We want a countertop toaster oven for small households that would rather not heat a full-size oven. It should toast six slices of ordinary sandwich bread (100 mm square) at once, bake a 12-inch (305 mm) pizza with the door shut, and move the air well enough to crisp fries. Plan on 200,000 a year. It runs from a normal 120 V, 15 A kitchen outlet (NEMA 5-15).

It sits on a 600 mm deep worktop against the wall. With the door shut, keep it within 510 mm wide, 410 mm deep and 310 mm high, handle and feet included, and under 10 kg. The open door mustn't reach past the worktop's edge. I'd like at least three rack heights. The rack should take 3 kg of food and sag less than 3 mm. The door has to open with one hand and no more than 10 N, stay shut by itself, and stay open while you lift food out. People will lean on it, so 25 N on the open door's handle mustn't tip the empty oven or bend anything.

Controls should be easy to wipe, with exact time and temperature and at least eight one-touch programs. Crumbs must come out without turning the oven over. It has to pass UL 1026, which includes how hot the outside may get. If the control fails with the heat on, the oven must cut itself off.

## Design

**What the brief asks of the structure**

The supply allows 15 A. Four 375 W heaters and a 21 W fan take 1,521 W / 120 V = 12.7 A. The rack's load case is 30 N. For the door I use 35 N at the handle, above the 25 N asked. The open handle lies 203 mm in front of the pivot, so the hinges must hold 7.1 N·m.

**Design decisions**

1. **Controls beside the door.** A 57 mm wide panel stands to the right of the door, and the oven is 462 mm wide over its bezel. The same panel laid under the door would raise the 276 mm height to 333 mm, past the 310 limit.

2. **Fan in the bay behind the controls.** Fan housing, bracket and motor stand 71 mm off the cavity wall. Behind the cavity they would make the oven 421 mm deep from the handle to the motor's back, before any cover. The side bay exists anyway, and it also holds the power board.

3. **A bulge for the pizza.** A flat back in the plane of the chassis leaves 265 mm behind the glass. A 48 mm deep bulge in the rear panel gives about 312 mm at rack height, enough for 305. Two 14 mm spacers keep the bulge off the kitchen wall. Overall depth is 366 mm.

4. **A drop-down door.** A side-hung door 376 mm wide would reach about 710 mm from the wall. The drop-down door reaches 534 mm at its furthest, and its handle stops just over 18 mm above the worktop.

5. **One spring instead of a latch.** An extension spring of 66 coils pulls the left hinge arm through a slotted link.
   - Shut, it pulls 34 N and gives 765 N·mm against 261 N·mm of door weight. Over the 200 mm to the handle that leaves 2.5 N holding the door shut.
   - Open, it pulls 58 N on a 17.1 mm lever, about 1,000 N·mm. Glass (8.4 N × 99 mm) and handle bar (2.4 N × 203 mm) give 1,320; posts and screws bring it to about 1,375. The weight wins by (1,375 − 1,000) / 203 = 1.8 N at the handle and the door stays down. A spring a quarter stronger would leave only about 0.6 N, and 10% too much pull would use that up.
   - The ends of the slots in both links stop it at 85 degrees.

6. **Hinge arms and plates of S355.** At 35 N the two links together pull 7,100 / 17.1 = 416 N, or 208 N each. The arms are 2 mm thick and the plates 2.5 mm. Each arm passes 3.55 N·m to the rail through a 28 × 2 mm section: 3 × 3,550 / (28 × 2²) = 95 MPa in shear, equivalent to 165 MPa in tension. Soft DC01, which can yield from 140 MPa, could bend there. If one link stops first, its arm may see twice that, 330 MPa, and the door's own 1,375 N·mm bring it to about 393, too much for S355. The arms must become 2.5 mm thick, which gives 252.

7. **Glass held without holes at the hinges.** The 4 mm toughened pane is bonded in a silicone channel inside a 1 mm steel rail. Only the two handle posts pass through it, each with a soft washer on both faces.

8. **Four heaters in two banks.** Two quartz tubes lie above the food and two below, 120 mm apart. Each pair of 60 V tubes is in series on 120 V, so one relay switches each bank. A perforated guard lies between each tube and the food. The terminals clamp between two nuts on the tube's end pin, so the quartz bears no clamping force.

9. **Ribs that carry racks and air.** Ribs 7 mm high in both side walls make four rack levels at 22 mm pitch. On the right the ribs are hollow ducts, closed from outside by the fan shroud. A 100 mm impeller draws air through slots near its axis and returns it above, below, and at the front and rear.

10. **A cool shell round a hot box.** The cavity is 0.6 mm aluminised DX51D, as are the crumb tray, fan shroud and hot impeller, because a galvanised coat is poorly suited to long heat. The wrap is 0.6 mm stainless 430. There are 22.8 mm between the sheets on the left and 33.8 mm over the roof. A second impeller on the motor shaft draws room air through the base, past the power board's heat shield and out through louvres.

11. **A flat control face.** Sixteen touch keys work by spring electrodes, through a 1 mm polycarbonate sheet and the 2 mm wall of its carrier. Ten of them are programs. There are no gaps between the keys to clean.

12. **A light wire rack.** The frame is 5 mm stainless wire with 11 cross wires of 2.5 mm under it, so the frame forms a rim round the food. Wires of 4 and 2 mm would sag about 5 mm under 3 kg, against the 3 mm allowed. The rack is 350 mm wide and passes between the front frame's flanges with 1.2 mm to spare on each side. Between the two raised front loops there are 317 mm, enough for three slices, and two rows fit the depth.

**Making it at 200,000 a year**

- **Progressive dies:** wrap, base, floor, roof, front frame, rail, hinge arms, brackets and impellers. Each keeps one sheet thickness. The wrap's four large corners are formed after the strip.
- **Drawing, then piercing and trimming:** side walls, rear panel, shroud, crumb tray and bezel. These need rounded edges, and the ribs' flanks lean by 30 degrees.
- **Compound dies:** hinge plates, door links and bus links, all flat.
- **Cold heading:** hinge rivets, link rivets and stud.
- **Wire bending and resistance welding:** the rack, electropolished when complete.
- **Moulding:** feet in PBT, wall spacers in PPS, panel carrier in flame-retardant PC, handle posts in phenolic. They have draft, and the larger bosses are cored.
- **Extrusion:** aluminium handle bar and silicone pane channel, cut to length. The bar's ends are then milled round and its two holes tapped.
- **Circuit boards:** mains and low-voltage copper must stay 6 mm or more apart.
- **Bought:** glass, heaters, ceramic bushes, motor, thermistor, thermal fuse, cord and plug, terminals and fasteners.

Most chassis screws are M3 in collars that the die plunges and taps, so few loose nuts are needed.

**Order of assembly**

1. Join base, left wall, floor, spring anchor and roof; lay in the heater guards; close with the right wall.
2. Fit heaters, bushes, nuts, bus links and terminals.
3. Build the fan group aside and hang it on the wall's studs. Add thermistor and thermal fuse.
4. Fit the front frame with its bumpers.
5. Build the door on its hinge plates, screw these to the walls and hook in the spring.
6. Fit the control panel, then the heat shield with the power board.
7. Clamp the cord in the base and wire the open chassis.
8. Fit bezel, wrap, rear panel and feet. No lead is fixed to any of them.
9. Slide in crumb tray and rack through the open door.

**Check against the brief**

| Target | Verdict |
|---|---|
| Six slices; 305 mm pizza | Both fit, the pizza with about 7 mm spare behind the glass; even browning is to be tested |
| 510 × 410 × 310 mm | Met: 462 × 366 × 276 |
| Open door within 600 mm | Met: 534 mm |
| Under 10 kg | Met: 8.6 kg |
| 15 A outlet | Met: 12.7 A |
| Three rack heights | Met: four |
| 3 kg on the rack, sag under 3 mm | Met by calculation: about 2.0 mm. Wires of 4 and 2 mm would give about 5 mm for the whole rack, and these are a quarter thicker throughout: 5 / 1.25⁴ = 2.0. It stays clear of the guards |
| Door opens with 10 N or less | Met by calculation: 2.5 N shut, about 3 with friction |
| Stays shut, stays open | Met by calculation: at the handle, 2.5 N holds it shut and 1.8 N holds it open. With a spring 10% too strong, (1,375 − 1.1 × 1,000) / 203 = 1.4 N still holds it open. The spring lies under 1 mm from the hot cavity wall; its loss of pull there must be tested, as the door needs about 12 N of it to stay shut |
| 25 N on the open door | To be tested; tipping is expected at 31 to 35 N. That nothing bends isn't shown: the rail's stress beside the arms must be worked out |
| Eight programs, exact settings, wipeable | Programs and wiping: met, with ten program keys under one flat sheet. Exact time and temperature: to be tested with the electronics, which aren't drawn |
| Crumbs | Met: the tray slides out at the front |
| Air crisping | To be tested |
| UL 1026 and outside temperature | To be tested, once cooling air is led past the panel carrier, which may otherwise reach 104 to 119 °C |
| Cuts off if the control fails | **Missed in part.** With both banks stuck on, the wall should reach about 255 °C against the fuse's 240 °C, to be tested. One stuck bank only holds a cooking heat and doesn't open the fuse. Both banks need a second relay in series, dropped out by a timer that doesn't depend on the control; the power board must find room for it |

Other weak spots:

- The panel carrier beside the door may reach 104 to 119 °C, and its PC is good for 120. That could also burn a finger at the keys: cooling air must be led past the carrier, and the flow worked out and tested.
- The aluminised coat of cavity and crumb tray has still to pass a life test.
- At 35 N, and with the door's own weight, the rail could see (7,100 + 1,375) / 350 × 6 = 145 MPa at the foot of its 1 mm wall, and DC01 can yield from 140. That is an even spread; beside the two arm feet, each 42 mm wide, it will be more. The rail must be of S355, and thicker too if the worked-out peak passes 355.
- The tapped collars in 0.6 mm sheet have only 0.3 mm of wall outside the thread. Their stripping torque must be measured, and the collars made taller if it is too low.

The model doesn't have four changes yet: it lacks the second relay with its timer, the cooling air path past the panel carrier, the thicker hinge arms and the rail of S355.

design.py (build123d, millimetres) builds the pieces and their assembly, and ends with product, the parts list, where each made piece names the folder of its shop programs. Its other words: bodies: what moves as one, the first standing still; joins: how the copies of a body hold; joints: a tree, each at 0 in the pose drawn; after: joints that move first; stops: copies that meet at the end of a range; loops: pins that close a linkage; followers: pushed along until they touch; springs: their two ends; cables: drawn only; order: each copy with the way it comes from, and how far; show: about six seconds of the product at work; comes_out: pulls right out; along: threaded on before the wire is fixed; prop: only held or worked on; carries: the load of its use; yearly: how many are made in a year; spec: the ratings, loads, sizes and flows of such a product; turn: leaves its place by turning. Part 1 of 2:

FILE: design.py
"""Six-slice digital toaster oven with a side fan, 120 V, 1500 W."""
from math import atan2, cos, degrees, dist, radians, sin, tan

from build123d import *


# Body. Chassis panels have the oven's datum as their origin: the floor under the middle of the bezel's face.
WIDTH, HEIGHT, DEPTH, CORNER = 460, 255, 270, 24
FOOT_H, FOOT_D, FOOT_OUT = 20, 36, 5  # a foot's axis stands outboard of its screw
FOOT_SEAT = FOOT_H - 2.5
TOP, CENTRE_Z = FOOT_H + HEIGHT, FOOT_H + HEIGHT / 2
SKIN, STOUT, HEAVY = 0.6, 0.8, 1.0  # sheet gauges
BEZEL_W, BEZEL_D, BEZEL_R, BEZEL_FIT = 9, 16, 5, 0.5
WRAP_Y, WRAP_UNDER, RIM = 6, 188, 11
LOUVRE_L, LOUVRE_W, LOUVRE_H = 18, 9, 3
LOUVRES = [(57 + 27 * i, 228 - 19 * k) for i in range(8) for k in range(4)]  # y, z
FEET = [(x, y) for x in (-200, 200) for y in (36, 230)]
BASE_Z, BASE_HALF, FLANGE = FOOT_H + SKIN + STOUT, WIDTH / 2 - CORNER, 12

# Cavity
MID, CAVITY_W = -29, 354
LEFT, RIGHT = MID - CAVITY_W / 2, MID + CAVITY_W / 2
FLOOR_Z, ROOF_Z, LIP_Z = 47, 240, 225
FRAME_Y, MOUTH_Z, WALL_Y = 8, 232, 11
RIB_H, RIB_DRAFT, RIB_FRONT, RIB_REAR, GROOVE, LEVEL_PITCH = 7, 30, 32, 252, 4, 22
LEVELS = [92 + LEVEL_PITCH * k for k in range(4)]
RIBS = [z + LEVEL_PITCH / 2 for z in LEVELS]  # the middle of the rib above each level
DIMPLES, DIMPLE_W, DIMPLE_H = [(140, RIBS[0], 16), (115, RIBS[1], 28), (170, RIBS[1], 22), (140, RIBS[2], 16)], 7, 0.6  # y, z, length
POCKETS, POCKET_Z = [(93, 160), (211, DEPTH)], 210  # the upper heaters pass the left wall here
BULGE_W, BULGE_H, BULGE_Z, BULGE_D = 334, 146, 139, 48
STUD_AT = (24, 125)
HEATER_Z, HEATER_PITCH, HEATER_D = (68, 224), 120, 10
LOWER, UPPER = [[(y, z), (y + HEATER_PITCH, z)] for y, z in zip((90, 105), HEATER_Z)]  # y, z
HEATERS = LOWER + UPPER
BUSH_D, BUSH_OUT, BUSH_FLOOR, GUARD_OFF, GUARD_W = 14, 5, 3, 8.5, 10
GUARDS = [((y, z + up * GUARD_OFF), up) for pair, up in ((LOWER, 1), (UPPER, -1)) for y, z in pair]  # each between its tube and the food
END_FLOAT = 0.7  # at each end: when hot, the cavity grows 0.9 more than a quartz tube and 0.8 less than a guard
BUSH_SEAT = CAVITY_W / 2 + SKIN + END_FLOAT
TUBE_END = BUSH_SEAT + BUSH_OUT - BUSH_FLOOR
PIN_D, BACK_NUT, BACK_NUT_H = 5.5, BUSH_SEAT + BUSH_OUT + 0.2, 2  # a back nut seats on the end pin's shoulder, clear of the bush: the quartz bears no clamping force
LUG, STUD_END = BACK_NUT + BACK_NUT_H, TUBE_END + 11
TRAY_W, TRAY_H, DISH_W, TRAY_FRONT, TRAY_LIP, LEDGE = CAVITY_W - 4, 7, 314, 13, 11, 6
TRAY_Z = FLOOR_Z + 2 * SKIN + TRAY_H  # the top of its rim
SILL_Y, SILL_W, FLOOR_Y = 11.5, 264, 14  # the floor's hem stays clear of the swinging rail, and steps back for the hinge arms

# Screws
TAP, COLLAR, CLEAR, M3_CLEAR, M4_CLEAR = 3, 0.8, 3.8, 3.6, 4.5
LOCK = 0.6  # a toothed washer, pressed flat
NUT_HOLE, NUT_PILOT, NUT_PILOT_H = 4.5, 4.4, 0.5  # a weld nut DIN 929 M3 stands with its pilot in the wall
FRAME_SCREWS, FRAME_FOOT = [(17, 100), (17, 200)], (180, 34)  # y, z in both walls; x, y in the base
LOW_ROW, FLOOR_ROW, ROOF_ROW, BASE_TABS = 28, 40, 247, (100, 200)
HINGE_SCREWS, ANCHOR_SCREWS = [(y, FLOOR_ROW) for y in (50, 95, 140)], [(y, FLOOR_ROW) for y in (170, 242)]
WALL_SCREWS = [(y, LOW_ROW) for y in BASE_TABS] + [(50, ROOF_ROW), (240, ROOF_ROW)]
BEZEL_TABS, BEZEL_TAB_W, BEZEL_TAB_Z = (-130, 130), 20, TOP - 5.5
BEZEL_SCREWS, BEZEL_SEAT = [(x, 11) for x in (-197, 197)], 6  # each through a dimple of the wrap, which takes up the bezel's play
WRAP_SCREWS = [(x, TOP - 6) for x in (-150, 0, 150)] + [(s * (WIDTH / 2 - 6), z) for s in (-1, 1) for z in (70, 225)]  # x, z
CHASSIS_SCREWS = [(MID + s * 140, z) for z in (LOW_ROW, FLOOR_ROW, ROOF_ROW) for s in (-1, 1)]
SPACERS, SEAT_D, SEAT_H = [(MID + s * 110, 107) for s in (-1, 1)], 16, 1.5  # each on a round boss of the bulge
CORD_AT, CORD_TAB_W, CORD_HOLE, CORD_FLATS, EARTH_AT, PLUG_AT = (187, 48), 30, 15.9, 14, (178, 250), (60, 380, 13)
CORD_SCREW = (CORD_AT[0], CORD_AT[1] + 20)

# Door
DOOR_W, DOOR_X, DOOR_Z, DOOR_TOP, DOOR_R = 376, MID + 1, 33, 263, 12  # the wider gap on the left lets the open door pass the bezel's round corner
PANE_Y, PANE_T, RAIL_TOP, SEAL = 1, 4, 63, 1
RAIL_FRONT, RAIL_BACK = PANE_Y - SEAL - HEAVY, PANE_Y + PANE_T + SEAL + HEAVY
BAR_L, BAR_H, BAR_T, BAR_R, BAR_Z, BAR_TAP = 352, 24, 11, 3, 251, 7.5
POST_L, POST_D, POST_PITCH = 21, 22, BAR_L - BAR_H
GLASS_HOLE, CUSHION, SQUEEZED = 8, 1.5, 1.2  # the silicone washers, free and fitted
POSTS = [DOOR_X + s * POST_PITCH / 2 for s in (-1, 1)]
BUMPERS = [(MID + s * 130, 247) for s in (-1, 1)]

# Hinges: the spring holds the door shut with 2.5 N at the handle; over the last 30 degrees the door's weight wins and keeps it open
PIVOT, GUIDE, OPEN, SWING_Y = (17, 51), (52, 84), 85, 42  # a link slides on each guide; the door's foot swings in front of SWING_Y
ARM, ARM_ANGLE, ARM_T, ARM_R, ARM_FOOT, PLATE_T, LINK_T, LINK_L = 28, 80, 2, 3, 45, 2.5, 1.5, 81
SHOULDER_D, RIVET_D, TAIL_HOLE, SINK_D, PLAY, SIDE_PLAY, WASHER_T = 7, 5, 4.1, 5.7, 0.2, 0.8, 1
EAR = CAVITY_W / 2 + SKIN + PLATE_T + SIDE_PLAY  # from the door's middle to an arm
LINK_OFF = EAR + ARM_T + WASHER_T + PLAY / 2
LINK_X = (MID - LINK_OFF - LINK_T, MID + LINK_OFF)
PIN, PIN_OPEN = [(PIVOT[0] + ARM * cos(radians(a)), PIVOT[1] + ARM * sin(radians(a))) for a in (ARM_ANGLE, ARM_ANGLE + OPEN)]
LINK_WAY = Vector(0, GUIDE[0] - PIN[0], GUIDE[1] - PIN[1]).normalized()
SPRING_D, SPRING_WIRE, HOOK_HOLE, HOOK_EDGE, HOOK_NECK, ANCHOR_Y, ANCHOR_Z = 13, 1.6, 3, 4, 5, 250, 88
ANCHOR_T, SHELF_Z, SHELF_Y, SHELF_W = 2, 77.5, 74, 20  # the anchor's shelf lies between the spring and the live ends of the lower heaters
SPRING_FROM = Vector(LINK_X[0] + LINK_T / 2, *PIN) + LINK_WAY * (LINK_L - HOOK_EDGE + 0.5)
SPRING_TO = Vector(SPRING_FROM.X, ANCHOR_Y + ANCHOR_T + SPRING_WIRE, ANCHOR_Z)
SPRING_L = round((SPRING_TO - SPRING_FROM).length, 1)

# Rack
RACK_W, RACK_FRONT, RACK_WIRE, RACK_R = 345, 32, 5, 7  # the hot rack passes between the front frame's flanges
RACK_L = DEPTH - RACK_WIRE / 2 - RACK_FRONT
RACK_Z = (LEVELS[0] - GROOVE / 2 + SKIN * tan(radians(45 - RIB_DRAFT / 2))  # on the lowest rib's slope
          - (CAVITY_W - RACK_W) / 2 * tan(radians(RIB_DRAFT)) + RACK_WIRE / 2 / cos(radians(RIB_DRAFT)))
WIRE, WIRES, WIRE_PITCH, WIRE_L = 2.5, 11, 32, RACK_L + 3
SET_DOWN = 0.03  # of a welded crossing
WIRE_Z = RACK_Z - (RACK_WIRE + WIRE) / 2 + SET_DOWN
LOOP_H, LOOP_L, LOOP_R = 14, 50, 3.5
PIZZA_D, CRUST, PIZZA_Y = 280, 22, 44  # its back lies on the rack's frame
PIZZA_TILT = degrees(atan2(RACK_WIRE - SET_DOWN, RACK_FRONT + RACK_L - PIZZA_Y))

# Fan and sensors
FAN_AT, SHROUD_D, SHROUD_H, SHROUD_RIM, SHROUD_PCD = (165, LEVELS[-1]), 116, 19, 140, 130
DUCTS = (22.5, LEVELS[0] - 1.5, 264, RIBS[-1] + 16)  # the shroud's flange closes the hollow ribs, which lead the air to the front and the rear
HOT_D, COOL_D, BLADES, SHAFT, FLAT = 100, 70, 6, 4, 3.4
BRACKET_H, BRACKET_SPAN, BRACKET_W, BRACKET_PITCH, MOTOR_PITCH = 18, 76, 24, 94, 48
SHROUD_X = RIGHT + SKIN
BRACKET_X = SHROUD_X + SHROUD_H + SKIN
MOTOR_X = BRACKET_X + BRACKET_H + HEAVY
COOL_AT, SPACER_L = -15, 10  # along the shaft from the motor's face
SPACER_D, SPACER_WALL = 6, 0.9
HOT_AT = COOL_AT - SKIN - SPACER_L
SHROUD_STUDS = [(y, z) for y in (RIB_FRONT - 4.5, RIB_REAR + 7) for z in (RIBS[0], RIBS[-1])] + [(FAN_AT[0], FAN_AT[1] + SHROUD_PCD / 2)]
AIR_SLOT = (22, 6)
INTAKES = [(FAN_AT[0] + y, z) for y in (-25, 0, 25) for z in RIBS[2:]] + [(FAN_AT[0], z) for z in (RIBS[1], FAN_AT[1] + 29)]
OUTLETS = [(y, z) for y in (54, 80, 232) for z in RIBS] + [(FAN_AT[0] + y, z) for y in (-13, 13) for z in (RIBS[0], FAN_AT[1] + 47)]
CLIP_STUD, CLIP_REACH, CLIP_T, FUSE_D, FUSE_L = (50, 210), 14, 0.4, 6, 30  # at the cool front of the wall, away from the heaters' ends
PROBE_AT, PROBE_D, PROBE_L, PROBE_REACH = (66, 198), 4, 20, 12  # the thermistor's tip stands in the cavity's air
WELD_STUDS = SHROUD_STUDS + [CLIP_STUD, (PROBE_AT[0], PROBE_AT[1] + PROBE_REACH)]

# Control panel
PANEL_X, PANEL_W, PANEL_H, PANEL_R = 192, 57, 236, 14.5
FASCIA_Y, FASCIA_T, WALL, POCKET_Y, POCKET_X = 1, 1, 2, 26, 161.6
CARRIER_Y = FASCIA_Y + FASCIA_T
KEYS = [(x, z) for z in (204, 185, 140, 124, 108, 92, 76, 50) for x in (-10, 10)]  # x from the panel's middle
MARKERS = [(x, z - 3) for x, z in KEYS[4:14]]
DISPLAY_Z, DISPLAY_WINDOW, LIGHT_BAR_Z = 161, (42, 15), 60  # the display, 40.2 x 12.8, stands in its window
KEY_D, KEY_WIRE, KEY_L = 11, 0.5, 6  # spring electrodes
BOARD_T, BOARD_Y = 1.6, CARRIER_Y + WALL + KEY_L
DISPLAY_BOARD, DISPLAY_BOARD_Z = (50, 196), 140
DISPLAY_SCREWS = [(x, z) for x in (-20.5, 20.5) for z in (68, 148, 214)]
CARRIER_SCREWS, HARNESS_AT, HARNESS_HOLE = [(0, 37), (0, 245)], (0, 173), 22

# Power board
SHIELD_X, SHIELD_TOP, STANDOFF = 170, 100, 8
POWER_BOARD, POWER_AT = (160, 66), (140, 64)
POWER_SCREWS = [(u, v) for u in (-74, 74) for v in (-27, 27)]
SHIELD_SCREWS = [(SHIELD_X - 6.5, POWER_AT[0] + s * 70) for s in (-1, 1)]
RELAYS = {"fan": -5, "upper": 15, "lower": 35}
TABS = {"live": (56, 0), "neutral": (56, -27), **{n: (u, -16) for n, u in RELAYS.items()}, **{n + " return": (u, -27) for n, u in RELAYS.items()}}
SIGNAL_AT, SENSOR_AT = (-54, 28), (-70, 12)

X, Y, Z = Vector(1, 0, 0), Vector(0, 1, 0), Vector(0, 0, 1)
FROM_FACE = (Align.CENTER, Align.CENTER, Align.MIN)


def at(point, axis, along=None):
    """A place whose z lies along the axis."""
    return Plane(point, x_dir=along, z_dir=axis).location


def panel(u0, v0, u1, v1, r=0, mode=Mode.ADD):
    """Sketches a rectangle between two corners."""
    with Locations(((u0 + u1) / 2, (v0 + v1) / 2)):
        RectangleRounded(abs(u1 - u0), abs(v1 - v0), r, mode=mode) if r else Rectangle(abs(u1 - u0), abs(v1 - v0), mode=mode)


def rounds(points, d, mode=Mode.SUBTRACT):
    """Sketches round holes."""
    with Locations(*points):
        Circle(d / 2, mode=mode)


def pierce(points, axis, d):
    """Round holes through the sheet that lies at these points."""
    with Locations(*[at(p, axis) for p in points]):
        Cylinder(d / 2, 4, mode=Mode.SUBTRACT)


def collars(row, t):
    """The plunged holes of a chassis panel's flanges at this height: where each stands, and the way it points."""
    sides = [((x + way.X * t, y, z), way) for x, way in ((LEFT, X), (RIGHT, -X)) for y, z in WALL_SCREWS + HINGE_SCREWS + ANCHOR_SCREWS if z == row]
    return sides + [((x, DEPTH - t, z), -Y) for x, z in CHASSIS_SCREWS if z == row]


def plunge(holes, t):
    """Tapped holes in drawn collars."""
    with Locations(*[at(*h) for h in holes]):
        Cylinder((TAP + t) / 2, COLLAR, align=FROM_FACE)
        Cylinder(TAP / 2, 2 * (COLLAR + t), mode=Mode.SUBTRACT)


def flange(middle, out, up, width, height, t, corner=2, radius=None):
    """A square flange on a sheet's edge, inside radius t unless given; middle lies on the edge, in the face that looks up."""
    r = radius or t
    with BuildPart() as p:
        with BuildSketch():
            with Locations((0, r)):
                Circle(r + t)
                Circle(r, mode=Mode.SUBTRACT)
            panel(0, -t, r + t, r, mode=Mode.INTERSECT)
            panel(r, r, r + t, height)
        extrude(amount=width / 2, both=True)
        if corner:
            fillet(p.edges().filter_by(Axis.X).group_by(Axis.Y)[-1], corner)
    return at(middle, out.cross(up), out) * p.part


def hem(middle, out, up, width, t):
    """An open hem on an edge that hands meet, placed like a flange."""
    with BuildPart() as p:
        with BuildSketch():
            with Locations((0, t)):
                Circle(2 * t)
                Circle(t, mode=Mode.SUBTRACT)
            panel(0, -t, 2 * t, 3 * t, mode=Mode.INTERSECT)
            panel(-7 * t, 2 * t, 0, 3 * t)
        extrude(amount=width / 2, both=True)
    return at(middle, out.cross(up), out) * p.part


def raise_pads(plan, height, draft, crest, root, lift):
    """Raises drawn pads on a part whose top is at z = lift; lift is 0 under the sheet and its thickness on top."""
    grown = offset(plan, lift * tan(radians(45 - draft / 2)), mode=Mode.PRIVATE) if lift else plan
    pads = extrude([Pos(0, 0, lift) * f for f in grown.faces()], height, dir=Z, taper=draft)
    fillet(pads.edges().group_by(Axis.Z)[-1], crest + lift)
    land = faces().filter_by(Axis.Z).filter_by_position(Axis.Z, lift - 0.01, lift + 0.01)[0]
    fillet([e for w in land.inner_wires() for e in w.edges()], root - lift)


def turned(*profile):
    """Revolves a profile of (radius, z) about z."""
    with BuildPart() as p:
        with BuildSketch(Plane.XZ):
            Polygon(*profile, align=None)
        revolve(axis=Axis.Z)
    return p.part


def tube(outer, inner, length):
    with BuildPart() as p:
        Cylinder(outer / 2, length, align=FROM_FACE)
        if inner:
            Hole(inner / 2)
    return p.part


# ---- Housing

def louvre():
    """The room under a hood whose cut edge lies at y = -w/2."""
    with BuildPart() as p:  # flat-sided hood
        Wedge(LOUVRE_L, LOUVRE_H, LOUVRE_W, LOUVRE_H, LOUVRE_W, LOUVRE_L - LOUVRE_H, LOUVRE_W, rotation=(90, 0, 0), align=(Align.CENTER, Align.MIN, Align.CENTER))
    return p.part


WRAP_COLLARS = [((x, DEPTH - SKIN, z), -Y) for x, z in WRAP_SCREWS]


def make_wrap(formed=True):
    edge = DEPTH - 2 * SKIN
    with BuildPart() as p:
        with BuildSketch(Plane.XZ.offset(-WRAP_Y)):
            with Locations((0, CENTRE_Z)):
                RectangleRounded(WIDTH, HEIGHT, CORNER)
                RectangleRounded(WIDTH - 2 * SKIN, HEIGHT - 2 * SKIN, CORNER - SKIN, mode=Mode.SUBTRACT)
            panel(-WRAP_UNDER, 0, WRAP_UNDER, CENTRE_Z, mode=Mode.SUBTRACT)
        extrude(amount=WRAP_Y - edge)
        add(flange((0, edge, TOP - SKIN), Y, -Z, WIDTH - 3 * CORNER, RIM - SKIN, SKIN))
        for s in (-1, 1):
            add(flange((s * (WIDTH / 2 - SKIN), edge, CENTRE_Z), Y, -s * X, HEIGHT - 3 * CORNER, RIM - SKIN, SKIN))
        with BuildSketch(Plane.XY.offset(TOP)):  # notches for the bezel's tabs
            for x in BEZEL_TABS:
                panel(x - BEZEL_TAB_W / 2 - 1.5, 0, x + BEZEL_TAB_W / 2 + 1.5, BEZEL_D - 1, 1)
        extrude(amount=-SKIN, mode=Mode.SUBTRACT)
        if formed:
            plunge(WRAP_COLLARS, SKIN)
            for inset, mode in ((SKIN, Mode.ADD), (0, Mode.SUBTRACT)):
                with Locations(*[at((s * (WIDTH / 2 - inset), y, z), -s * X, s * Y) for s in (-1, 1) for y, z in LOUVRES]):
                    add(louvre(), mode=mode)
                with Locations(*[at((x, y, FOOT_H + SKIN - inset), -Z) for x, y in BEZEL_SCREWS]):
                    Cone(BEZEL_SEAT / 2 + BEZEL_FIT, BEZEL_SEAT / 2, BEZEL_FIT, align=FROM_FACE, mode=mode)
        pierce([(x, y, FOOT_H) for x, y in FEET + BEZEL_SCREWS], Z, CLEAR)
    return p.part


BEZEL_HOLES = [(x, -HEIGHT / 2, -y) for x, y in BEZEL_SCREWS]
OPENING = (WIDTH - 2 * BEZEL_W, HEIGHT - 2 * BEZEL_W, CORNER - BEZEL_W)


def bezel_form(lift):
    """The bezel's inside (lift 0) or outside; its face looks along z, at z = 0."""
    fit, lip = BEZEL_FIT + lift, 3.2 - lift * tan(radians(15))
    with BuildPart() as p:
        with BuildSketch(Plane.XY.offset(lift - SKIN)):
            RectangleRounded(WIDTH + 2 * fit, HEIGHT + 2 * fit, CORNER + fit)
        extrude(amount=SKIN - lift - BEZEL_D - 4)
        fillet(p.edges().group_by(Axis.Z)[-1], BEZEL_R - SKIN + lift)
        with BuildSketch(Plane.XY.offset(lift - SKIN)):
            RectangleRounded(OPENING[0] + 2 * lip, OPENING[1] + 2 * lip, OPENING[2] + lip)
        extrude(amount=-3, taper=60, mode=Mode.SUBTRACT)
        fillet(p.faces().sort_by(Axis.Z)[-1].inner_wires()[0].edges(), 3 + lift)
        fillet(p.faces().filter_by(Axis.Z).sort_by(Axis.Z)[1].edges(), 3 - lift)
    return p.part


def make_bezel():
    with BuildPart() as p:
        add(bezel_form(SKIN))
        add(bezel_form(0), mode=Mode.SUBTRACT)
        split(bisect_by=Plane.XY.offset(-BEZEL_D))
        with BuildSketch():
            RectangleRounded(*OPENING)
        extrude(amount=-BEZEL_D, mode=Mode.SUBTRACT)
        pierce(BEZEL_HOLES, Y, M3_CLEAR)
    return p.part


TAB_COLLARS = [((0, FRAME_Y - SKIN, BEZEL_TAB_Z), -Y)]


def make_bezel_tab(formed=True):  # holds the bezel's top to the front frame
    edge = TOP + BEZEL_FIT - 2 * SKIN
    with BuildPart() as p:
        with BuildSketch(Plane.XZ.offset(-FRAME_Y)) as s:
            panel(-BEZEL_TAB_W / 2, BEZEL_TAB_Z - 4, BEZEL_TAB_W / 2, edge)
            fillet(s.vertices().group_by(Axis.Y)[0], 2)
        extrude(amount=SKIN)
        add(flange((0, FRAME_Y, edge), Z, Y, BEZEL_TAB_W, BEZEL_D - FRAME_Y - 2, SKIN))
        if formed:
            plunge(TAB_COLLARS, SKIN)
    return p.part


BASE_COLLARS = collars(LOW_ROW, STOUT) + [((x, y, BASE_Z), Z) for x, y in FEET + BEZEL_SCREWS] + [((CORD_SCREW[0], DEPTH - STOUT, CORD_SCREW[1]), -Y)]


def cord_hole():
    """The flats keep the strain relief from turning."""
    with BuildSketch() as s:
        Circle(CORD_HOLE / 2)
        Rectangle(2 * CORD_HOLE, CORD_FLATS, mode=Mode.INTERSECT)
    return s.sketch

def make_base(formed=True):
    edge, rear, tab = BASE_HALF - 2 * STOUT, DEPTH - 2 * STOUT, RIGHT + STOUT
    with BuildPart() as p:
        with BuildSketch(Plane.XY.offset(BASE_Z)):
            panel(-edge, WRAP_Y, edge, rear, 2)
            for y in BASE_TABS:
                panel(tab - FLANGE - 3, y - 8, tab, y + 8, mode=Mode.SUBTRACT)
            with Locations(*[(x, POWER_AT[0]) for x in (115, -170)]):  # cooling air comes in under the floor; the base is shut under all live parts
                with GridLocations(0, 10, 1, 15):
                    SlotOverall(13, 4, mode=Mode.SUBTRACT)
            rounds(SHIELD_SCREWS + [FRAME_FOOT], M3_CLEAR)
            rounds([EARTH_AT], M4_CLEAR)
        extrude(amount=-STOUT)
        for s in (-1, 1):
            add(flange((s * edge, 150, BASE_Z), s * X, Z, 210, FLANGE, STOUT))
        for y in BASE_TABS:
            add(flange((tab, y, BASE_Z), -X, Z, 12, FLANGE, STOUT))
        add(flange((0, rear, BASE_Z), Y, Z, 2 * CORD_AT[0] + CORD_TAB_W, FLANGE, STOUT))
        with BuildSketch(Plane.XZ.offset(-DEPTH)) as upstand:  # holds the cord, so that wrap and rear panel go on after the wiring
            panel(CORD_AT[0] - CORD_TAB_W / 2, LOW_ROW, CORD_AT[0] + CORD_TAB_W / 2, CORD_SCREW[1] + 7)
            fillet(upstand.vertices().group_by(Axis.Y)[-1], 4)
            with Locations(CORD_AT):
                add(cord_hole(), mode=Mode.SUBTRACT)
        extrude(amount=STOUT)
        if formed:
            plunge(BASE_COLLARS, STOUT)
    return p.part

def foot_saddle():
    """The body's lower corner, as a foot sees it."""
    with BuildPart() as p:
        with BuildSketch(Plane.XZ):
            panel(-WIDTH, FOOT_H, WIDTH / 2 - FEET[-1][0] - FOOT_OUT, TOP, CORNER)
        extrude(amount=2 * FOOT_D, both=True)
    return p.part


def make_foot():
    sole, seat, wall, rise, taper = 0.5, 2, 2.2, 12, 5
    top = FOOT_D / 2 + rise * tan(radians(taper))
    with BuildPart() as p:
        with BuildSketch(Plane.XY.offset(FOOT_H + rise)):
            Circle(top)
        extrude(amount=sole - FOOT_H - rise, taper=taper)
        fillet(p.edges().sort_by(Axis.Z)[0], 4)
        with BuildSketch(Plane.XY.offset(FOOT_H + rise)):  # cored from above
            Circle(top - wall)
        extrude(amount=seat + wall - FOOT_H - rise, taper=taper, mode=Mode.SUBTRACT)
        with Locations((-FOOT_OUT, 0, seat)):
            Cone(6.5, 6, FOOT_H - seat, align=FROM_FACE)
            Cone(4.4, 4, FOOT_SEAT - seat, align=FROM_FACE, mode=Mode.SUBTRACT)
            Cylinder(M3_CLEAR / 2, FOOT_H, align=FROM_FACE, mode=Mode.SUBTRACT)
        Cone(10.4, 10.2, seat, align=FROM_FACE, mode=Mode.SUBTRACT)
        add(foot_saddle(), mode=Mode.SUBTRACT)
    return p.part


def make_wall_spacer():
    with BuildPart() as p:
        Cone(4.5, 4.2, 14, align=FROM_FACE)
        fillet(p.edges().sort_by(Axis.Z)[-1], 2)
        Cone(1.5, 1.35, 11, align=FROM_FACE, mode=Mode.SUBTRACT)
    return p.part


REAR_VENTS = [(190, z) for z in range(110, 250, 10)]
REAR_VENT = (36, 4)
REAR_SCREWS = WRAP_SCREWS + CHASSIS_SCREWS + [CORD_SCREW]


def rear_form(lift):
    """The rear panel lies in x and z of the oven; its own z points into the room behind."""
    with BuildSketch() as plan:
        with Locations((-MID, BULGE_Z)):
            RectangleRounded(BULGE_W, BULGE_H, 40)
    with BuildPart() as p:
        with BuildSketch(Plane.XY.offset(-5)):
            panel(-WIDTH / 2 - 50, FOOT_H - 50, WIDTH / 2 + 50, TOP + 50)
        extrude(amount=5 + lift)
        raise_pads(plan.sketch, BULGE_D, 15, 26, 4, lift)
        with Locations(*[(-x, z, BULGE_D + lift - 1) for x, z in SPACERS]):
            Cone(SEAT_D / 2 + 2, SEAT_D / 2 - 2 * SEAT_H, SEAT_H + 1, align=FROM_FACE)
    return p.part


def rear_holes():
    with BuildSketch() as s:
        rounds([(-x, z) for x, z in REAR_SCREWS + SPACERS], CLEAR, Mode.ADD)
        with Locations(*[(-x, z) for x, z in REAR_VENTS]):
            SlotOverall(*REAR_VENT)
    return s.sketch


def drawn(form, outline, holes=None, t=SKIN):
    """The sheet that lies on a form, trimmed and pierced."""
    with BuildPart() as p:
        add(form(t))
        add(form(0), mode=Mode.SUBTRACT)
        with BuildSketch(Plane.XY.offset(-20)):
            add(outline)
            if holes:
                add(holes, mode=Mode.SUBTRACT)
        extrude(amount=80, mode=Mode.INTERSECT)
    return p.part


def make_rear_panel():
    with BuildSketch() as outline:
        panel(-WIDTH / 2, FOOT_H, WIDTH / 2, TOP, CORNER)
        panel(-CORD_AT[0] - 11, 0, -CORD_AT[0] + 11, CORD_AT[1] + 11, 8, Mode.SUBTRACT)  # passes over the cord
    return drawn(rear_form, outline.sketch, rear_holes())


# ---- Cavity

def wall_form(lift, fan):
    """A side wall lies in y and z of the oven; its own z points into the cavity. The lowest pad also holds the crumb tray down."""
    half = (LEVEL_PITCH - GROOVE) / 2
    with BuildSketch() as plan:
        panel(RIB_FRONT, TRAY_Z + 1, RIB_REAR, LEVELS[0] - GROOVE / 2)
        for y, z in LOWER:
            panel(y - 16, 0, y + 16, z + GUARD_OFF + 2.6, mode=Mode.SUBTRACT)
        for z in RIBS:
            panel(RIB_FRONT, z - half, RIB_REAR, z + half)
        if not fan:
            panel(RIB_FRONT, RIBS[-1], RIB_REAR, ROOF_Z - 6)
            for front, rear in POCKETS:
                panel(front, POCKET_Z, rear, TOP, mode=Mode.SUBTRACT)
        fillet(plan.vertices(), 8)
    with BuildPart() as p:
        with BuildSketch(Plane.XY.offset(-RIM - 4)):
            panel(-20, -10, DEPTH - SKIN + lift, TOP + 10)
        extrude(amount=RIM + 4 + lift)
        fillet(p.edges().group_by(Axis.X)[-1].sort_by(Axis.Z)[-1], 1.5 + lift)
        raise_pads(plan.sketch, RIB_H, RIB_DRAFT, 1.8, 2.4, lift)
        if not fan:
            with BuildSketch(Plane.XY.offset(RIB_H + lift)):
                for y, z, length in DIMPLES:
                    with Locations((y, z)):
                        SlotOverall(length, DIMPLE_W)
            extrude(amount=-DIMPLE_H, taper=65, mode=Mode.SUBTRACT)
    return p.part


def wall_holes(fan):
    with BuildSketch() as s:
        rounds(WALL_SCREWS + HINGE_SCREWS + ANCHOR_SCREWS, M3_CLEAR, Mode.ADD)
        rounds(FRAME_SCREWS, NUT_HOLE, Mode.ADD)
        rounds(HEATERS, BUSH_D + 0.4, Mode.ADD)
        for (y, z), up in GUARDS:
            panel(y - GUARD_W / 2 + 0.8, z + (up - 1) * 0.3, y + GUARD_W / 2 - 0.8, z + (up - 1) * 0.3 + 1)
        if fan:
            rounds([PROBE_AT], PROBE_D + 0.3, Mode.ADD)
            with Locations(*INTAKES, *OUTLETS):
                SlotOverall(*AIR_SLOT)
        else:
            rounds([STUD_AT], TAIL_HOLE, Mode.ADD)
    return s.sketch


def make_wall(fan):
    with BuildSketch() as outline:
        panel(WALL_Y, BASE_Z + 1.6, DEPTH + 5, ROOF_Z + FLANGE + 1)
        panel(0, 0, SWING_Y, FLOOR_Z - 1, mode=Mode.SUBTRACT)
        panel(DEPTH - 12, 0, DEPTH + 5, BASE_Z + FLANGE + 3, mode=Mode.SUBTRACT)
        if fan:  # cooling air passes into the bay
            panel(BASE_TABS[0] + 10, 0, BASE_TABS[1] - 10, BASE_Z + FLANGE, mode=Mode.SUBTRACT)
        fillet(outline.vertices(), 5)
    with BuildPart() as p:
        add(drawn(lambda lift: wall_form(lift, fan), outline.sketch, wall_holes(fan)))
        split(bisect_by=Plane.XY.offset(SKIN - RIM))
    return p.part


def make_left_wall():
    return make_wall(False)


def make_right_wall():
    return mirror(make_wall(True), Plane.XY)


def deck(z, up, front):
    """Roof or floor, z its face in the cavity, with flanges that turn away from the cavity."""
    half, rear, face = CAVITY_W / 2 - 2 * SKIN, DEPTH - 2 * SKIN, z + up.Z * SKIN
    with BuildPart() as p:
        with BuildSketch(Plane.XY.offset(z)):
            panel(MID - half, front, MID + half, rear, 1)
        extrude(amount=up.Z * SKIN)
        for s in (-1, 1):
            add(flange((MID + s * half, 146, face), s * X, up, 206, FLANGE, SKIN))
        add(flange((MID, rear, face), Y, up, 320, FLANGE, SKIN))
    return p.part


def make_floor(formed=True):
    side = (CAVITY_W - SILL_W) / 2 - 6
    with BuildPart() as p:
        add(deck(FLOOR_Z + SKIN, -Z, FLOOR_Y))
        with BuildSketch(Plane.XY.offset(FLOOR_Z)):
            panel(MID - SILL_W / 2, SILL_Y, MID + SILL_W / 2, FLOOR_Y)
        extrude(amount=SKIN)
        add(hem((MID, SILL_Y, FLOOR_Z), -Y, -Z, SILL_W, SKIN))
        for s in (-1, 1):
            add(hem((MID + s * (CAVITY_W + SILL_W) / 4, FLOOR_Y, FLOOR_Z), -Y, -Z, side, SKIN))
        if formed:
            plunge(collars(FLOOR_ROW, SKIN), SKIN)
    return p.part


def make_roof(formed=True):
    front = FRAME_Y + STOUT + 2 * SKIN
    with BuildPart() as p:
        add(deck(ROOF_Z, Z, front))
        add(flange((MID, front, ROOF_Z), -Y, -Z, CAVITY_W - 6, ROOF_Z - LIP_Z - 2 * SKIN, SKIN, 0))
        add(hem((MID, front - SKIN, LIP_Z + 2 * SKIN), -Z, Y, CAVITY_W - 6, SKIN))
        if formed:
            plunge(collars(ROOF_ROW, SKIN), SKIN)
    return p.part


FRAME_COLLARS = [((*FRAME_FOOT, BASE_Z + STOUT), Z)]


def make_front_frame(formed=True):
    back, inset, foot, shade = FRAME_Y + STOUT, SKIN + 0.6, 92, 50
    joggle, mouth_top, top, sole = POCKET_X - STOUT, MOUTH_Z - 3, TOP - inset, BASE_Z + 2 * STOUT
    with BuildPart() as p:
        with BuildSketch(Plane.XZ.offset(-FRAME_Y)):
            panel(inset - WIDTH / 2, FOOT_H, WIDTH / 2, top, CORNER - inset)
            panel(joggle, 0, WIDTH, TOP, mode=Mode.SUBTRACT)
            panel(-WIDTH, 0, MID, PIVOT[1] + 2, mode=Mode.SUBTRACT)
            panel(LINK_X[0] - 3.5, 0, WIDTH, foot, mode=Mode.SUBTRACT)  # the hinges pass here
            panel(LEFT - STOUT, 0, RIGHT + STOUT, MOUTH_Z, 2, Mode.SUBTRACT)
            rounds([(x, BAR_Z) for x in POSTS], 11)  # room for the handle's screws
            rounds(BUMPERS, 4)
            rounds([(x, BEZEL_TAB_Z) for x in BEZEL_TABS], M3_CLEAR)
        extrude(amount=-STOUT)
        for x, out in ((LEFT - STOUT, X), (RIGHT + STOUT, -X)):
            add(flange((x, back, (foot + mouth_top) / 2), out, Y, mouth_top - foot, 7, STOUT))
            with BuildSketch(Plane.YZ.offset(x + out.X * STOUT)):  # lobes round the screws
                rounds(FRAME_SCREWS, 13, Mode.ADD)
            extrude(amount=out.X * STOUT)
        pierce([(x, *s) for x in (LEFT, RIGHT) for s in FRAME_SCREWS], X, M3_CLEAR)
        # a pocket that carries the control panel, shades it from the cavity and stands on the base
        add(flange((joggle, back, (foot + top) / 2), X, Y, top - foot, POCKET_Y - STOUT - back, STOUT, 0))
        with BuildSketch(Plane.YZ.offset(POCKET_X)):
            panel(back + 2, shade, POCKET_Y - STOUT, foot)
        extrude(amount=STOUT)
        add(flange((POCKET_X + STOUT, POCKET_Y - STOUT, (shade + top) / 2), Y, X, top - shade, 4, STOUT, 0))
        with BuildSketch(Plane.XZ.offset(-POCKET_Y)):
            panel(POCKET_X + 4, FOOT_H + 9, PANEL_X + PANEL_W / 2 + 1, TOP - 8, 14)
            panel(POCKET_X + 4, sole, 2 * FRAME_FOOT[0] - POCKET_X - 4, top)
            with Locations((PANEL_X, 0)):
                rounds(CARRIER_SCREWS, CLEAR)
                rounds([HARNESS_AT], HARNESS_HOLE)
        extrude(amount=-STOUT)
        add(flange((FRAME_FOOT[0], POCKET_Y + STOUT, sole), -Z, Y, 2 * (FRAME_FOOT[0] - POCKET_X - 4), FLANGE + 1, STOUT))
        if formed:
            plunge(FRAME_COLLARS, STOUT)
    return p.part


def rivet_tail(sheet, riveted):
    """The profile under z = 0 of a 4 mm tail through a sheet, before or after it is upset."""
    return [(2, 0), (2, -sheet), (3, -sheet), (3, -sheet - 1), (0, -sheet - 1)] if riveted else [(2, 0), (2, -sheet - 2.25), (0, -sheet - 2.25)]


def stud_profile(riveted):
    """Riveted over a backing washer"""
    return [(0, 7), (1.5, 7), (1.5, 9), (2.6, 9), (3, 8.6), (3, 0)] + rivet_tail(SKIN + WASHER_T, riveted)


def make_stud(riveted=True):  # a plain peg
    return turned(*stud_profile(riveted))


def make_heater_guard():  # its end tabs lie in slots of the walls
    with BuildPart() as p:
        with BuildSketch():
            Rectangle(CAVITY_W - 2 * END_FLOAT, GUARD_W + 1)
            Rectangle(CAVITY_W + 8, GUARD_W - 2)
            with GridLocations(24, 0, 14, 1):  # the heat shines through
                SlotOverall(20, GUARD_W - 4, mode=Mode.SUBTRACT)
        extrude(amount=SKIN)
        for s in (-1, 1):
            add(flange((0, s * (GUARD_W + 1) / 2, 0), s * Y, -Z, CAVITY_W - 12, 4, SKIN, 1))
    return p.part


def tray_form(lift):
    """The tray lies upside down, the top of its rim at z = 0. Its front rises to a lip with a finger ledge."""
    with BuildSketch() as plan:
        panel(-DISH_W / 2, TRAY_FRONT + 7, DISH_W / 2, DEPTH - 6, 20)
    with BuildPart() as p:
        with BuildSketch(Plane.YZ) as s:
            panel(-20, -TRAY_LIP - 5, DEPTH + 20, lift)
            panel(-20, lift - TRAY_LIP, TRAY_FRONT - lift, lift, mode=Mode.SUBTRACT)
            fillet(s.vertices().filter_by_position(Axis.X, 0, DEPTH).sort_by(Axis.Y)[0], 2.4 - lift)
            fillet(s.vertices().group_by(Axis.Y)[-1].sort_by(Axis.X)[0], 1.8 + lift)
        extrude(amount=TRAY_W / 2 + 20, both=True)
        raise_pads(plan.sketch, TRAY_H, 40, 3, 3, lift)
    return p.part


def make_crumb_tray():  # its rim passes over the handle's screws on the way out
    with BuildSketch() as outline:
        panel(-TRAY_W / 2, TRAY_FRONT - LEDGE, TRAY_W / 2, DEPTH - PLAY)
        fillet(outline.vertices().group_by(Axis.Y)[-1], 10)
        fillet(outline.vertices().group_by(Axis.Y)[0], 3)
    return drawn(tray_form, outline.sketch)


def wire(points, d, radius):
    with BuildPart() as p:
        with BuildLine() as path:
            FilletPolyline(*points, radius=radius)
        with BuildSketch(Plane(points[0], z_dir=Vector(points[1]) - Vector(points[0]))):
            Circle(d / 2)
        sweep()
    return p.part


SEAM = RACK_L - 40  # the frame's butt weld lies in a side, where the rib bears it; drawn as it is before the upset
RACK_PATH = [(RACK_W / 2, SEAM + 0.1, 0), (RACK_W / 2, RACK_L, 0), (-RACK_W / 2, RACK_L, 0), (-RACK_W / 2, 0, 0), (RACK_W / 2, 0, 0), (RACK_W / 2, SEAM - 0.1, 0)]
LOOP_PATH = [(0, -8, 0), (0, 0, 0), (0, 0, LOOP_H), (0, LOOP_L, 0), (0, LOOP_L + 10, 0)]


def make_rack_frame():
    return wire(RACK_PATH, RACK_WIRE, RACK_R)


def make_rack_wire():
    return tube(WIRE, 0, WIRE_L)


def make_rack_loop():
    return wire(LOOP_PATH, WIRE, LOOP_R)


def make_pizza():
    with BuildPart() as p:
        with BuildSketch(Plane.XZ):
            panel(0, 0, PIZZA_D / 2 - CRUST / 2, 12)
            rounds([(PIZZA_D / 2 - CRUST / 2, CRUST / 2)], CRUST, Mode.ADD)
        revolve(axis=Axis.Z)
    return p.part


# ---- Door

def door_outline(bottom, top):
    """Sketches the door's face."""
    with BuildSketch() as s:
        panel(DOOR_X - DOOR_W / 2, bottom, DOOR_X + DOOR_W / 2, top)
        fillet(s.vertices().group_by(Axis.X)[0], DOOR_R)
        fillet(s.vertices().group_by(Axis.X)[-1], 2)
    return s.sketch


def make_pane():
    with BuildPart() as p:
        with BuildSketch(Plane.XZ.offset(-PANE_Y)):
            add(door_outline(DOOR_Z + HEAVY + SEAL, DOOR_TOP))
            rounds([(x, BAR_Z) for x in POSTS], GLASS_HOLE)
        extrude(amount=-PANE_T)
    return p.part


def make_door_rail():
    web, length = DOOR_Z + HEAVY, 2 * (EAR - ARM_R)
    with BuildPart() as p:
        with BuildSketch(Plane.XZ.offset(-RAIL_FRONT)):
            add(door_outline(DOOR_Z, DOOR_TOP))
            panel(-WIDTH, web + HEAVY, WIDTH, RAIL_TOP, mode=Mode.INTERSECT)
        extrude(amount=-HEAVY)
        add(flange((MID, RAIL_FRONT + HEAVY, web + HEAVY), -Z, Y, length, RAIL_BACK - RAIL_FRONT - 3 * HEAVY, HEAVY, 0))
        add(flange((MID, RAIL_BACK - 2 * HEAVY, web), Y, Z, length, RAIL_TOP - web, HEAVY))
    return p.part


def make_hinge_arm(side, drilled=True):  # its foot lies on the back of the rail
    (py, pz), low, back = PIVOT, DOOR_Z + 2 * HEAVY, RAIL_BACK + ARM_T
    root = back + ARM_R + 1
    with BuildPart() as p:
        with BuildSketch(Plane.XZ.offset(-RAIL_BACK)):
            panel(MID + side * (EAR - ARM_FOOT), low, MID + side * (EAR - ARM_R), RAIL_TOP)
        extrude(amount=-ARM_T)
        add(flange((MID + side * (EAR - ARM_R), back, (low + RAIL_TOP) / 2), side * X, Y, RAIL_TOP - low, ARM_R + 1, ARM_T, 0, ARM_R))
        with BuildSketch(Plane.YZ.offset(MID + side * EAR)) as s:
            Polygon((root, low), (root + 3, low), (py + 11, pz - 4), (PIN[0] + 6.5, PIN[1] + 6.5), (root, PIN[1] + 6.5), align=None)
            fillet(s.vertices().filter_by_position(Axis.Y, low + 1, TOP), 5)
            rounds([PIN], TAIL_HOLE)
            if drilled:
                rounds([PIVOT], SHOULDER_D + PLAY)
        extrude(amount=side * ARM_T)
    return p.part


def make_left_hinge_arm():
    return make_hinge_arm(-1)


def make_right_hinge_arm():
    return make_hinge_arm(1)


SEAL_L, SEAL_H = CAVITY_W - 4, RAIL_TOP - DOOR_Z - HEAVY - 1


def make_pane_seal():
    with BuildPart() as p:
        with BuildSketch(Plane.YZ) as section:
            panel(-PANE_T / 2 - SEAL, 0, PANE_T / 2 + SEAL, SEAL_H)
            fillet(section.vertices().group_by(Axis.Y)[0], SEAL)
            panel(-PANE_T / 2, SEAL, PANE_T / 2, SEAL_H, mode=Mode.SUBTRACT)
        extrude(amount=SEAL_L / 2, both=True)
    return p.part


def make_handle_bar():
    with BuildPart() as p:
        with BuildSketch():
            SlotOverall(BAR_L, BAR_H)
        extrude(amount=BAR_T)
        fillet(p.edges().group_by(Axis.Z)[-1], BAR_R)
        with GridLocations(POST_PITCH, 0, 2, 1):  # M4
            Cylinder(2, BAR_TAP, align=FROM_FACE, mode=Mode.SUBTRACT)
            Cylinder(1.65, BAR_TAP + 1.2, align=FROM_FACE, mode=Mode.SUBTRACT)
    return p.part


SPIGOT = PANE_T + 2 * SQUEEZED


def make_handle_post():
    """z = 0 lies toward the glass. The screw clamps the spigot, which passes through the glass and sets the washers' squeeze."""
    with BuildPart() as p:
        Cone(POST_D / 2 + 0.5, POST_D / 2, POST_L, align=FROM_FACE)
        add(turned((6, 0), (POST_D / 2 - 2.5, 0), (POST_D / 2 - 2.9, POST_L - 3), (6.4, POST_L - 3)), mode=Mode.SUBTRACT)  # cored
        with Locations((0, 0, -SPIGOT)):
            Cone(GLASS_HOLE / 2 - 0.4, GLASS_HOLE / 2 - 0.3, SPIGOT, align=FROM_FACE)
            Cone(M4_CLEAR / 2 + 0.2, M4_CLEAR / 2 - 0.05, POST_L + SPIGOT, align=FROM_FACE, mode=Mode.SUBTRACT)
    return p.part


def make_glass_washer():
    return tube(POST_D, GLASS_HOLE - 0.4, CUSHION)

def make_bumper():
    gap = FRAME_Y - PANE_Y - PANE_T
    return turned((0, gap), (3, gap), (4, gap - 1), (4, 0), (2, 0), (2, -STOUT), (2.6, -STOUT), (1.4, -4), (0, -4))


def make_hinge_plate(drilled=True):  # countersunk on both faces, to serve left and right
    (py, pz), (gy, gz), (sy, sz) = PIVOT, GUIDE, HINGE_SCREWS[-1]
    with BuildPart() as p:
        with BuildSketch() as s:
            Polygon((py, pz - 6), (SWING_Y, pz - 6), (SWING_Y, sz - 6), (sy + 7, sz - 6), (sy + 7, sz + 6), (gy + 16, sz + 13),
                    (gy + 6, gz + 6), (gy - 8, gz + 6), (gy - 14, pz + 6), (py, pz + 6), align=None)
            fillet(s.vertices().filter_by_position(Axis.X, py + 1, DEPTH), 5)
            rounds([PIVOT], 12, Mode.ADD)
            rounds(HINGE_SCREWS, TAP + PLAY)
            rounds([PIVOT, GUIDE], 3)
        extrude(amount=PLATE_T)
        if drilled:
            with Locations(*[at((*q, z), way) for q in (PIVOT, GUIDE) for z, way in ((0, -Z), (PLATE_T, Z))]):
                CounterSinkHole(TAIL_HOLE / 2, SINK_D / 2, PLATE_T, 90)
    return p.part


def make_door_link():
    near, far = dist(PIN, GUIDE) - 2, dist(PIN_OPEN, GUIDE) - PLAY / 2  # the slot's far end stops the door
    with BuildPart() as p:
        with BuildSketch():
            panel(-6, -6.5, LINK_L, 6.5, 6)
            with Locations(((near + far) / 2, 0)):
                SlotCenterToCenter(far - near, SHOULDER_D + PLAY, mode=Mode.SUBTRACT)
            rounds([(0, 0)], RIVET_D + PLAY)
            rounds([(LINK_L - HOOK_EDGE, 0)], HOOK_HOLE)
        extrude(amount=LINK_T)
    return p.part

def rivet_body(d, length):
    """The profile of a shoulder and its flat head, above z = 0."""
    return [(0, length + 1.5), (d / 2 + 1.5, length + 1.5), (d / 2 + 2, length + 1), (d / 2 + 2, length), (d / 2, length), (d / 2, 0)]


def link_rivet_profile(riveted):
    return rivet_body(RIVET_D, WASHER_T + LINK_T + PLAY) + rivet_tail(ARM_T, riveted)


def hinge_rivet_profile(riveted):
    """A cone under its shoulder seats in one countersink of the plate; its tail is upset flush into the other."""
    sink = SINK_D / 2 - 2
    tail = [(2, sink - PLATE_T), (SINK_D / 2, -PLATE_T), (0, -PLATE_T)] if riveted else [(2, -PLATE_T - 0.7), (0, -PLATE_T - 0.7)]
    return rivet_body(SHOULDER_D, LINK_OFF + LINK_T - EAR + 2 * SIDE_PLAY) + [(SINK_D / 2, 0), (2, -sink)] + tail


def make_link_rivet(riveted=True):
    return turned(*link_rivet_profile(riveted))


def make_hinge_rivet(riveted=True):
    return turned(*hinge_rivet_profile(riveted))


def make_spring_anchor():  # its shelf catches a spring that breaks
    t, face, rear = ANCHOR_T, LEFT - SKIN - ANCHOR_T, ANCHOR_Y - ANCHOR_T
    riser, width, inner = LOWER[1][0] + 14, 20, LEFT - SKIN - 1
    with BuildPart() as p:
        with BuildSketch(Plane.YZ.offset(face)) as s:
            panel(ANCHOR_SCREWS[0][0] - 7, FLOOR_ROW - 6, ANCHOR_SCREWS[1][0] + 9, FLOOR_ROW + 8)
            panel(riser, FLOOR_ROW, riser + width, SHELF_Z - t)
            fillet(s.vertices().filter_by_position(Axis.Y, 0, FLOOR_ROW + 9), 3)
            rounds(ANCHOR_SCREWS, TAP + PLAY)
        extrude(amount=t)
        add(flange((face, riser + width / 2, SHELF_Z - t), Z, -X, width, 2 * t, t, 0))
        with BuildSketch(Plane.XY.offset(SHELF_Z)):
            panel(inner - SHELF_W, SHELF_Y, face - t, rear - t, 2)
            panel(inner - SHELF_W, riser + width + t, inner, rear)
        extrude(amount=t)
        add(flange((inner - SHELF_W / 2, rear, SHELF_Z + t), Y, Z, SHELF_W, ANCHOR_Z - SPRING_WIRE - SHELF_Z - t, t))
        with BuildSketch(Plane.XZ.offset(-ANCHOR_Y)):  # the spring's eye goes over the head and lies in the neck
            with Locations((SPRING_TO.X, ANCHOR_Z)):
                Rectangle(HOOK_NECK, 2 * SPRING_WIRE + 2)
                panel(-4, SPRING_WIRE, 4, SPRING_WIRE + 4, 1)
        extrude(amount=-t)
    return p.part


def make_door_spring():  # its eyes lie in the link's hole and round the anchor's neck; drawn solid and to its fitted length
    """66 coils, wound with 14 N of initial tension, pull 34 N shut and 58 N open."""
    eye, coils = (SPRING_D - SPRING_WIRE) / 2, 9.5
    with BuildPart() as p:
        with Locations((0, 0, coils)):
            add(tube(SPRING_D, SPRING_D - 2 * SPRING_WIRE, SPRING_L - 2 * coils))
        with Locations((0, 0, eye), (0, 0, SPRING_L - eye)):
            Torus(eye, SPRING_WIRE / 2, rotation=(90, 0, 0))
        Box(2 * SPRING_D, 2 * SPRING_D, SPRING_L, align=FROM_FACE, mode=Mode.INTERSECT)
    return p.part


# ---- Fan and heaters

def shroud_form(lift):
    """The shroud lies in y and z of the oven."""
    with BuildSketch() as plan:
        rounds([FAN_AT], SHROUD_D, Mode.ADD)
    with BuildPart() as p:
        with BuildSketch(Plane.XY.offset(-5)):
            panel(-20, FOOT_H, DEPTH + 40, TOP)
        extrude(amount=5 + lift)
        raise_pads(plan.sketch, SHROUD_H, 3, 4, 2.5, lift)
    return p.part


def shroud_holes():
    with BuildSketch() as s:
        rounds(SHROUD_STUDS, M3_CLEAR, Mode.ADD)
        with Locations(FAN_AT):
            Circle(4)
            with GridLocations(BRACKET_PITCH, 0, 2, 1):
                Circle(M3_CLEAR / 2)
    return s.sketch


def make_fan_shroud():
    with BuildSketch() as outline:
        rounds([FAN_AT], SHROUD_RIM, Mode.ADD)
        panel(0, 0, DEPTH, FAN_AT[1], mode=Mode.SUBTRACT)
        panel(*DUCTS, 5)
    return drawn(shroud_form, outline.sketch, shroud_holes())


BRACKET_COLLARS = [((s * BRACKET_PITCH / 2, 0, HEAVY), Z) for s in (-1, 1)]


def make_motor_bracket(formed=True):
    half = BRACKET_SPAN / 2
    with BuildPart() as p:
        with BuildSketch(Plane.XY.offset(BRACKET_H)):
            Rectangle(BRACKET_SPAN - 2 * HEAVY, BRACKET_W)
            rounds([(0, 0)], 9)
            rounds([(s * MOTOR_PITCH / 2, 0) for s in (-1, 1)], M4_CLEAR)
        extrude(amount=HEAVY)
        for s in (-1, 1):
            add(flange((s * (half - HEAVY), 0, BRACKET_H), s * X, -Z, BRACKET_W, BRACKET_H - 2 * HEAVY, HEAVY, 0))
            add(flange((s * (half + HEAVY), 0, 2 * HEAVY), -Z, s * X, BRACKET_W, 14, HEAVY, 4))
        if formed:
            plunge(BRACKET_COLLARS, HEAVY)
    return p.part


def shaft_section(play):
    with BuildSketch() as s:
        Circle((SHAFT + play) / 2)
        panel(FLAT - (SHAFT - play) / 2, -SHAFT, SHAFT, SHAFT, mode=Mode.SUBTRACT)
    return s.sketch


def make_impeller(d, blade):
    """Radial blades stand on z = 0; the disc lies under it."""
    tip, root, arm = d / 2 - 0.5, 0.28 * d, 0.05 * d
    with BuildPart() as p:
        with BuildSketch():
            Circle(0.2 * d)
            with PolarLocations(0, BLADES):
                Rectangle(tip, 2 * arm, align=(Align.MIN, Align.CENTER))
            add(shaft_section(0.1), mode=Mode.SUBTRACT)
        extrude(amount=-SKIN)
        with PolarLocations(0, BLADES):
            add(flange(((root + tip) / 2, arm, 0), Y, Z, tip - root, blade, SKIN))
    return p.part


def make_hot_impeller():
    return make_impeller(HOT_D, 9)


def make_cooling_impeller():
    return make_impeller(COOL_D, 7)


def make_shaft_spacer():
    return tube(SPACER_D, SPACER_D - 2 * SPACER_WALL, SPACER_L)


def make_motor():
    """Shaded-pole motor; z = 0 is the face of its mounting bosses."""
    with BuildPart() as p:
        with Locations((0, 10, 8)):
            Box(60.5, 60.5, 15.5, align=FROM_FACE)
        with Locations((0, 32, 1)):
            Box(30, 28, 30, align=FROM_FACE)
        with Locations((0, 0, 1)):
            Cylinder(10, 31, align=FROM_FACE)
        with GridLocations(MOTOR_PITCH, 0, 2, 1):
            Cylinder(4.5, 8, align=FROM_FACE)
            Cylinder(2, 9, align=FROM_FACE, mode=Mode.SUBTRACT)
        Cylinder(3.03, 30, align=FROM_FACE, mode=Mode.SUBTRACT)
    return p.part


def make_motor_shaft():
    with BuildPart() as p:
        with Locations((0, 0, COOL_AT)):
            Cylinder(3, 29.9 - COOL_AT, align=FROM_FACE)
        with BuildSketch(Plane.XY.offset(COOL_AT)):
            add(shaft_section(0))
        extrude(amount=HOT_AT - COOL_AT - 6)
    return p.part


def make_heater():
    with BuildPart() as p:
        Cylinder(HEATER_D / 2, 2 * TUBE_END)
        Cylinder(PIN_D / 2, 2 * BACK_NUT)
        Cylinder(2, 2 * STUD_END)
    return p.part


def make_heater_bush():
    bore, hole, rim, seat = HEATER_D / 2 + 0.2, PIN_D / 2 + 0.2, BUSH_D / 2 + 1, BUSH_OUT - BUSH_FLOOR
    return turned((hole, BUSH_OUT), (rim, BUSH_OUT), (rim, 0), (BUSH_D / 2, 0), (BUSH_D / 2, -4), (bore, -4), (bore, seat), (hole, seat))


def make_bus_link():
    """Joins the left ends of two 60 V heaters, which so lie in series on 120 V."""
    with BuildPart() as p:
        with BuildSketch():
            SlotCenterToCenter(HEATER_PITCH, 10)
            rounds([(s * HEATER_PITCH / 2, 0) for s in (-1, 1)], M4_CLEAR)
        extrude(amount=STOUT)
    return p.part


def make_ring_terminal():
    with BuildPart() as p:
        with BuildSketch():
            Circle(4)
            panel(0, -2, 14, 2)
            Circle(2.15, mode=Mode.SUBTRACT)
        extrude(amount=STOUT)
        with Locations(at((8, 0, 2), X)):
            Cylinder(2, 6, align=FROM_FACE)
    return p.part


def make_thermistor():
    """Its flange lies on z = 0 and its sheath points to -z."""
    with BuildPart() as p:
        with BuildSketch():
            with Locations((PROBE_REACH / 2, 0)):
                SlotCenterToCenter(PROBE_REACH, 10)
            rounds([(PROBE_REACH, 0)], M3_CLEAR)
        extrude(amount=STOUT)
        add(turned((0, 8), (3, 8), (3, 0), (PROBE_D / 2, 0), (PROBE_D / 2, 1 - PROBE_L), (1, -PROBE_L), (0, -PROBE_L)))
    return p.part


def make_sensor_clip():
    """A leaf with a 90 degree roof, drawn 0.4 lower than it sits: it presses the fuse on the wall with 10 N."""
    rise = FUSE_D / 2 + (FUSE_D + CLIP_T) / 2 / sin(radians(45)) - CLIP_T / 2 - 0.4
    with BuildPart() as p:
        with BuildSketch(Plane.XZ):
            with BuildLine(Location((0, CLIP_T / 2))):
                FilletPolyline((-5, 0), (CLIP_REACH - rise, 0), (CLIP_REACH, rise), (CLIP_REACH + 5, rise - 5), radius=6.5 * CLIP_T)
            trace(line_width=CLIP_T)
        extrude(amount=6, both=True)
        pierce([(0, 0, 0)], Z, M3_CLEAR)
    return p.part


# ---- Controls

def panel_outline():
    with BuildSketch() as s:
        panel(-PANEL_W / 2, CENTRE_Z - PANEL_H / 2, PANEL_W / 2, CENTRE_Z + PANEL_H / 2)
        fillet(s.vertices().group_by(Axis.X)[-1], PANEL_R)
        fillet(s.vertices().group_by(Axis.X)[0], 1)
    return s.sketch


def make_fascia():
    with BuildPart() as p:
        extrude(panel_outline(), FASCIA_T)
    return p.part
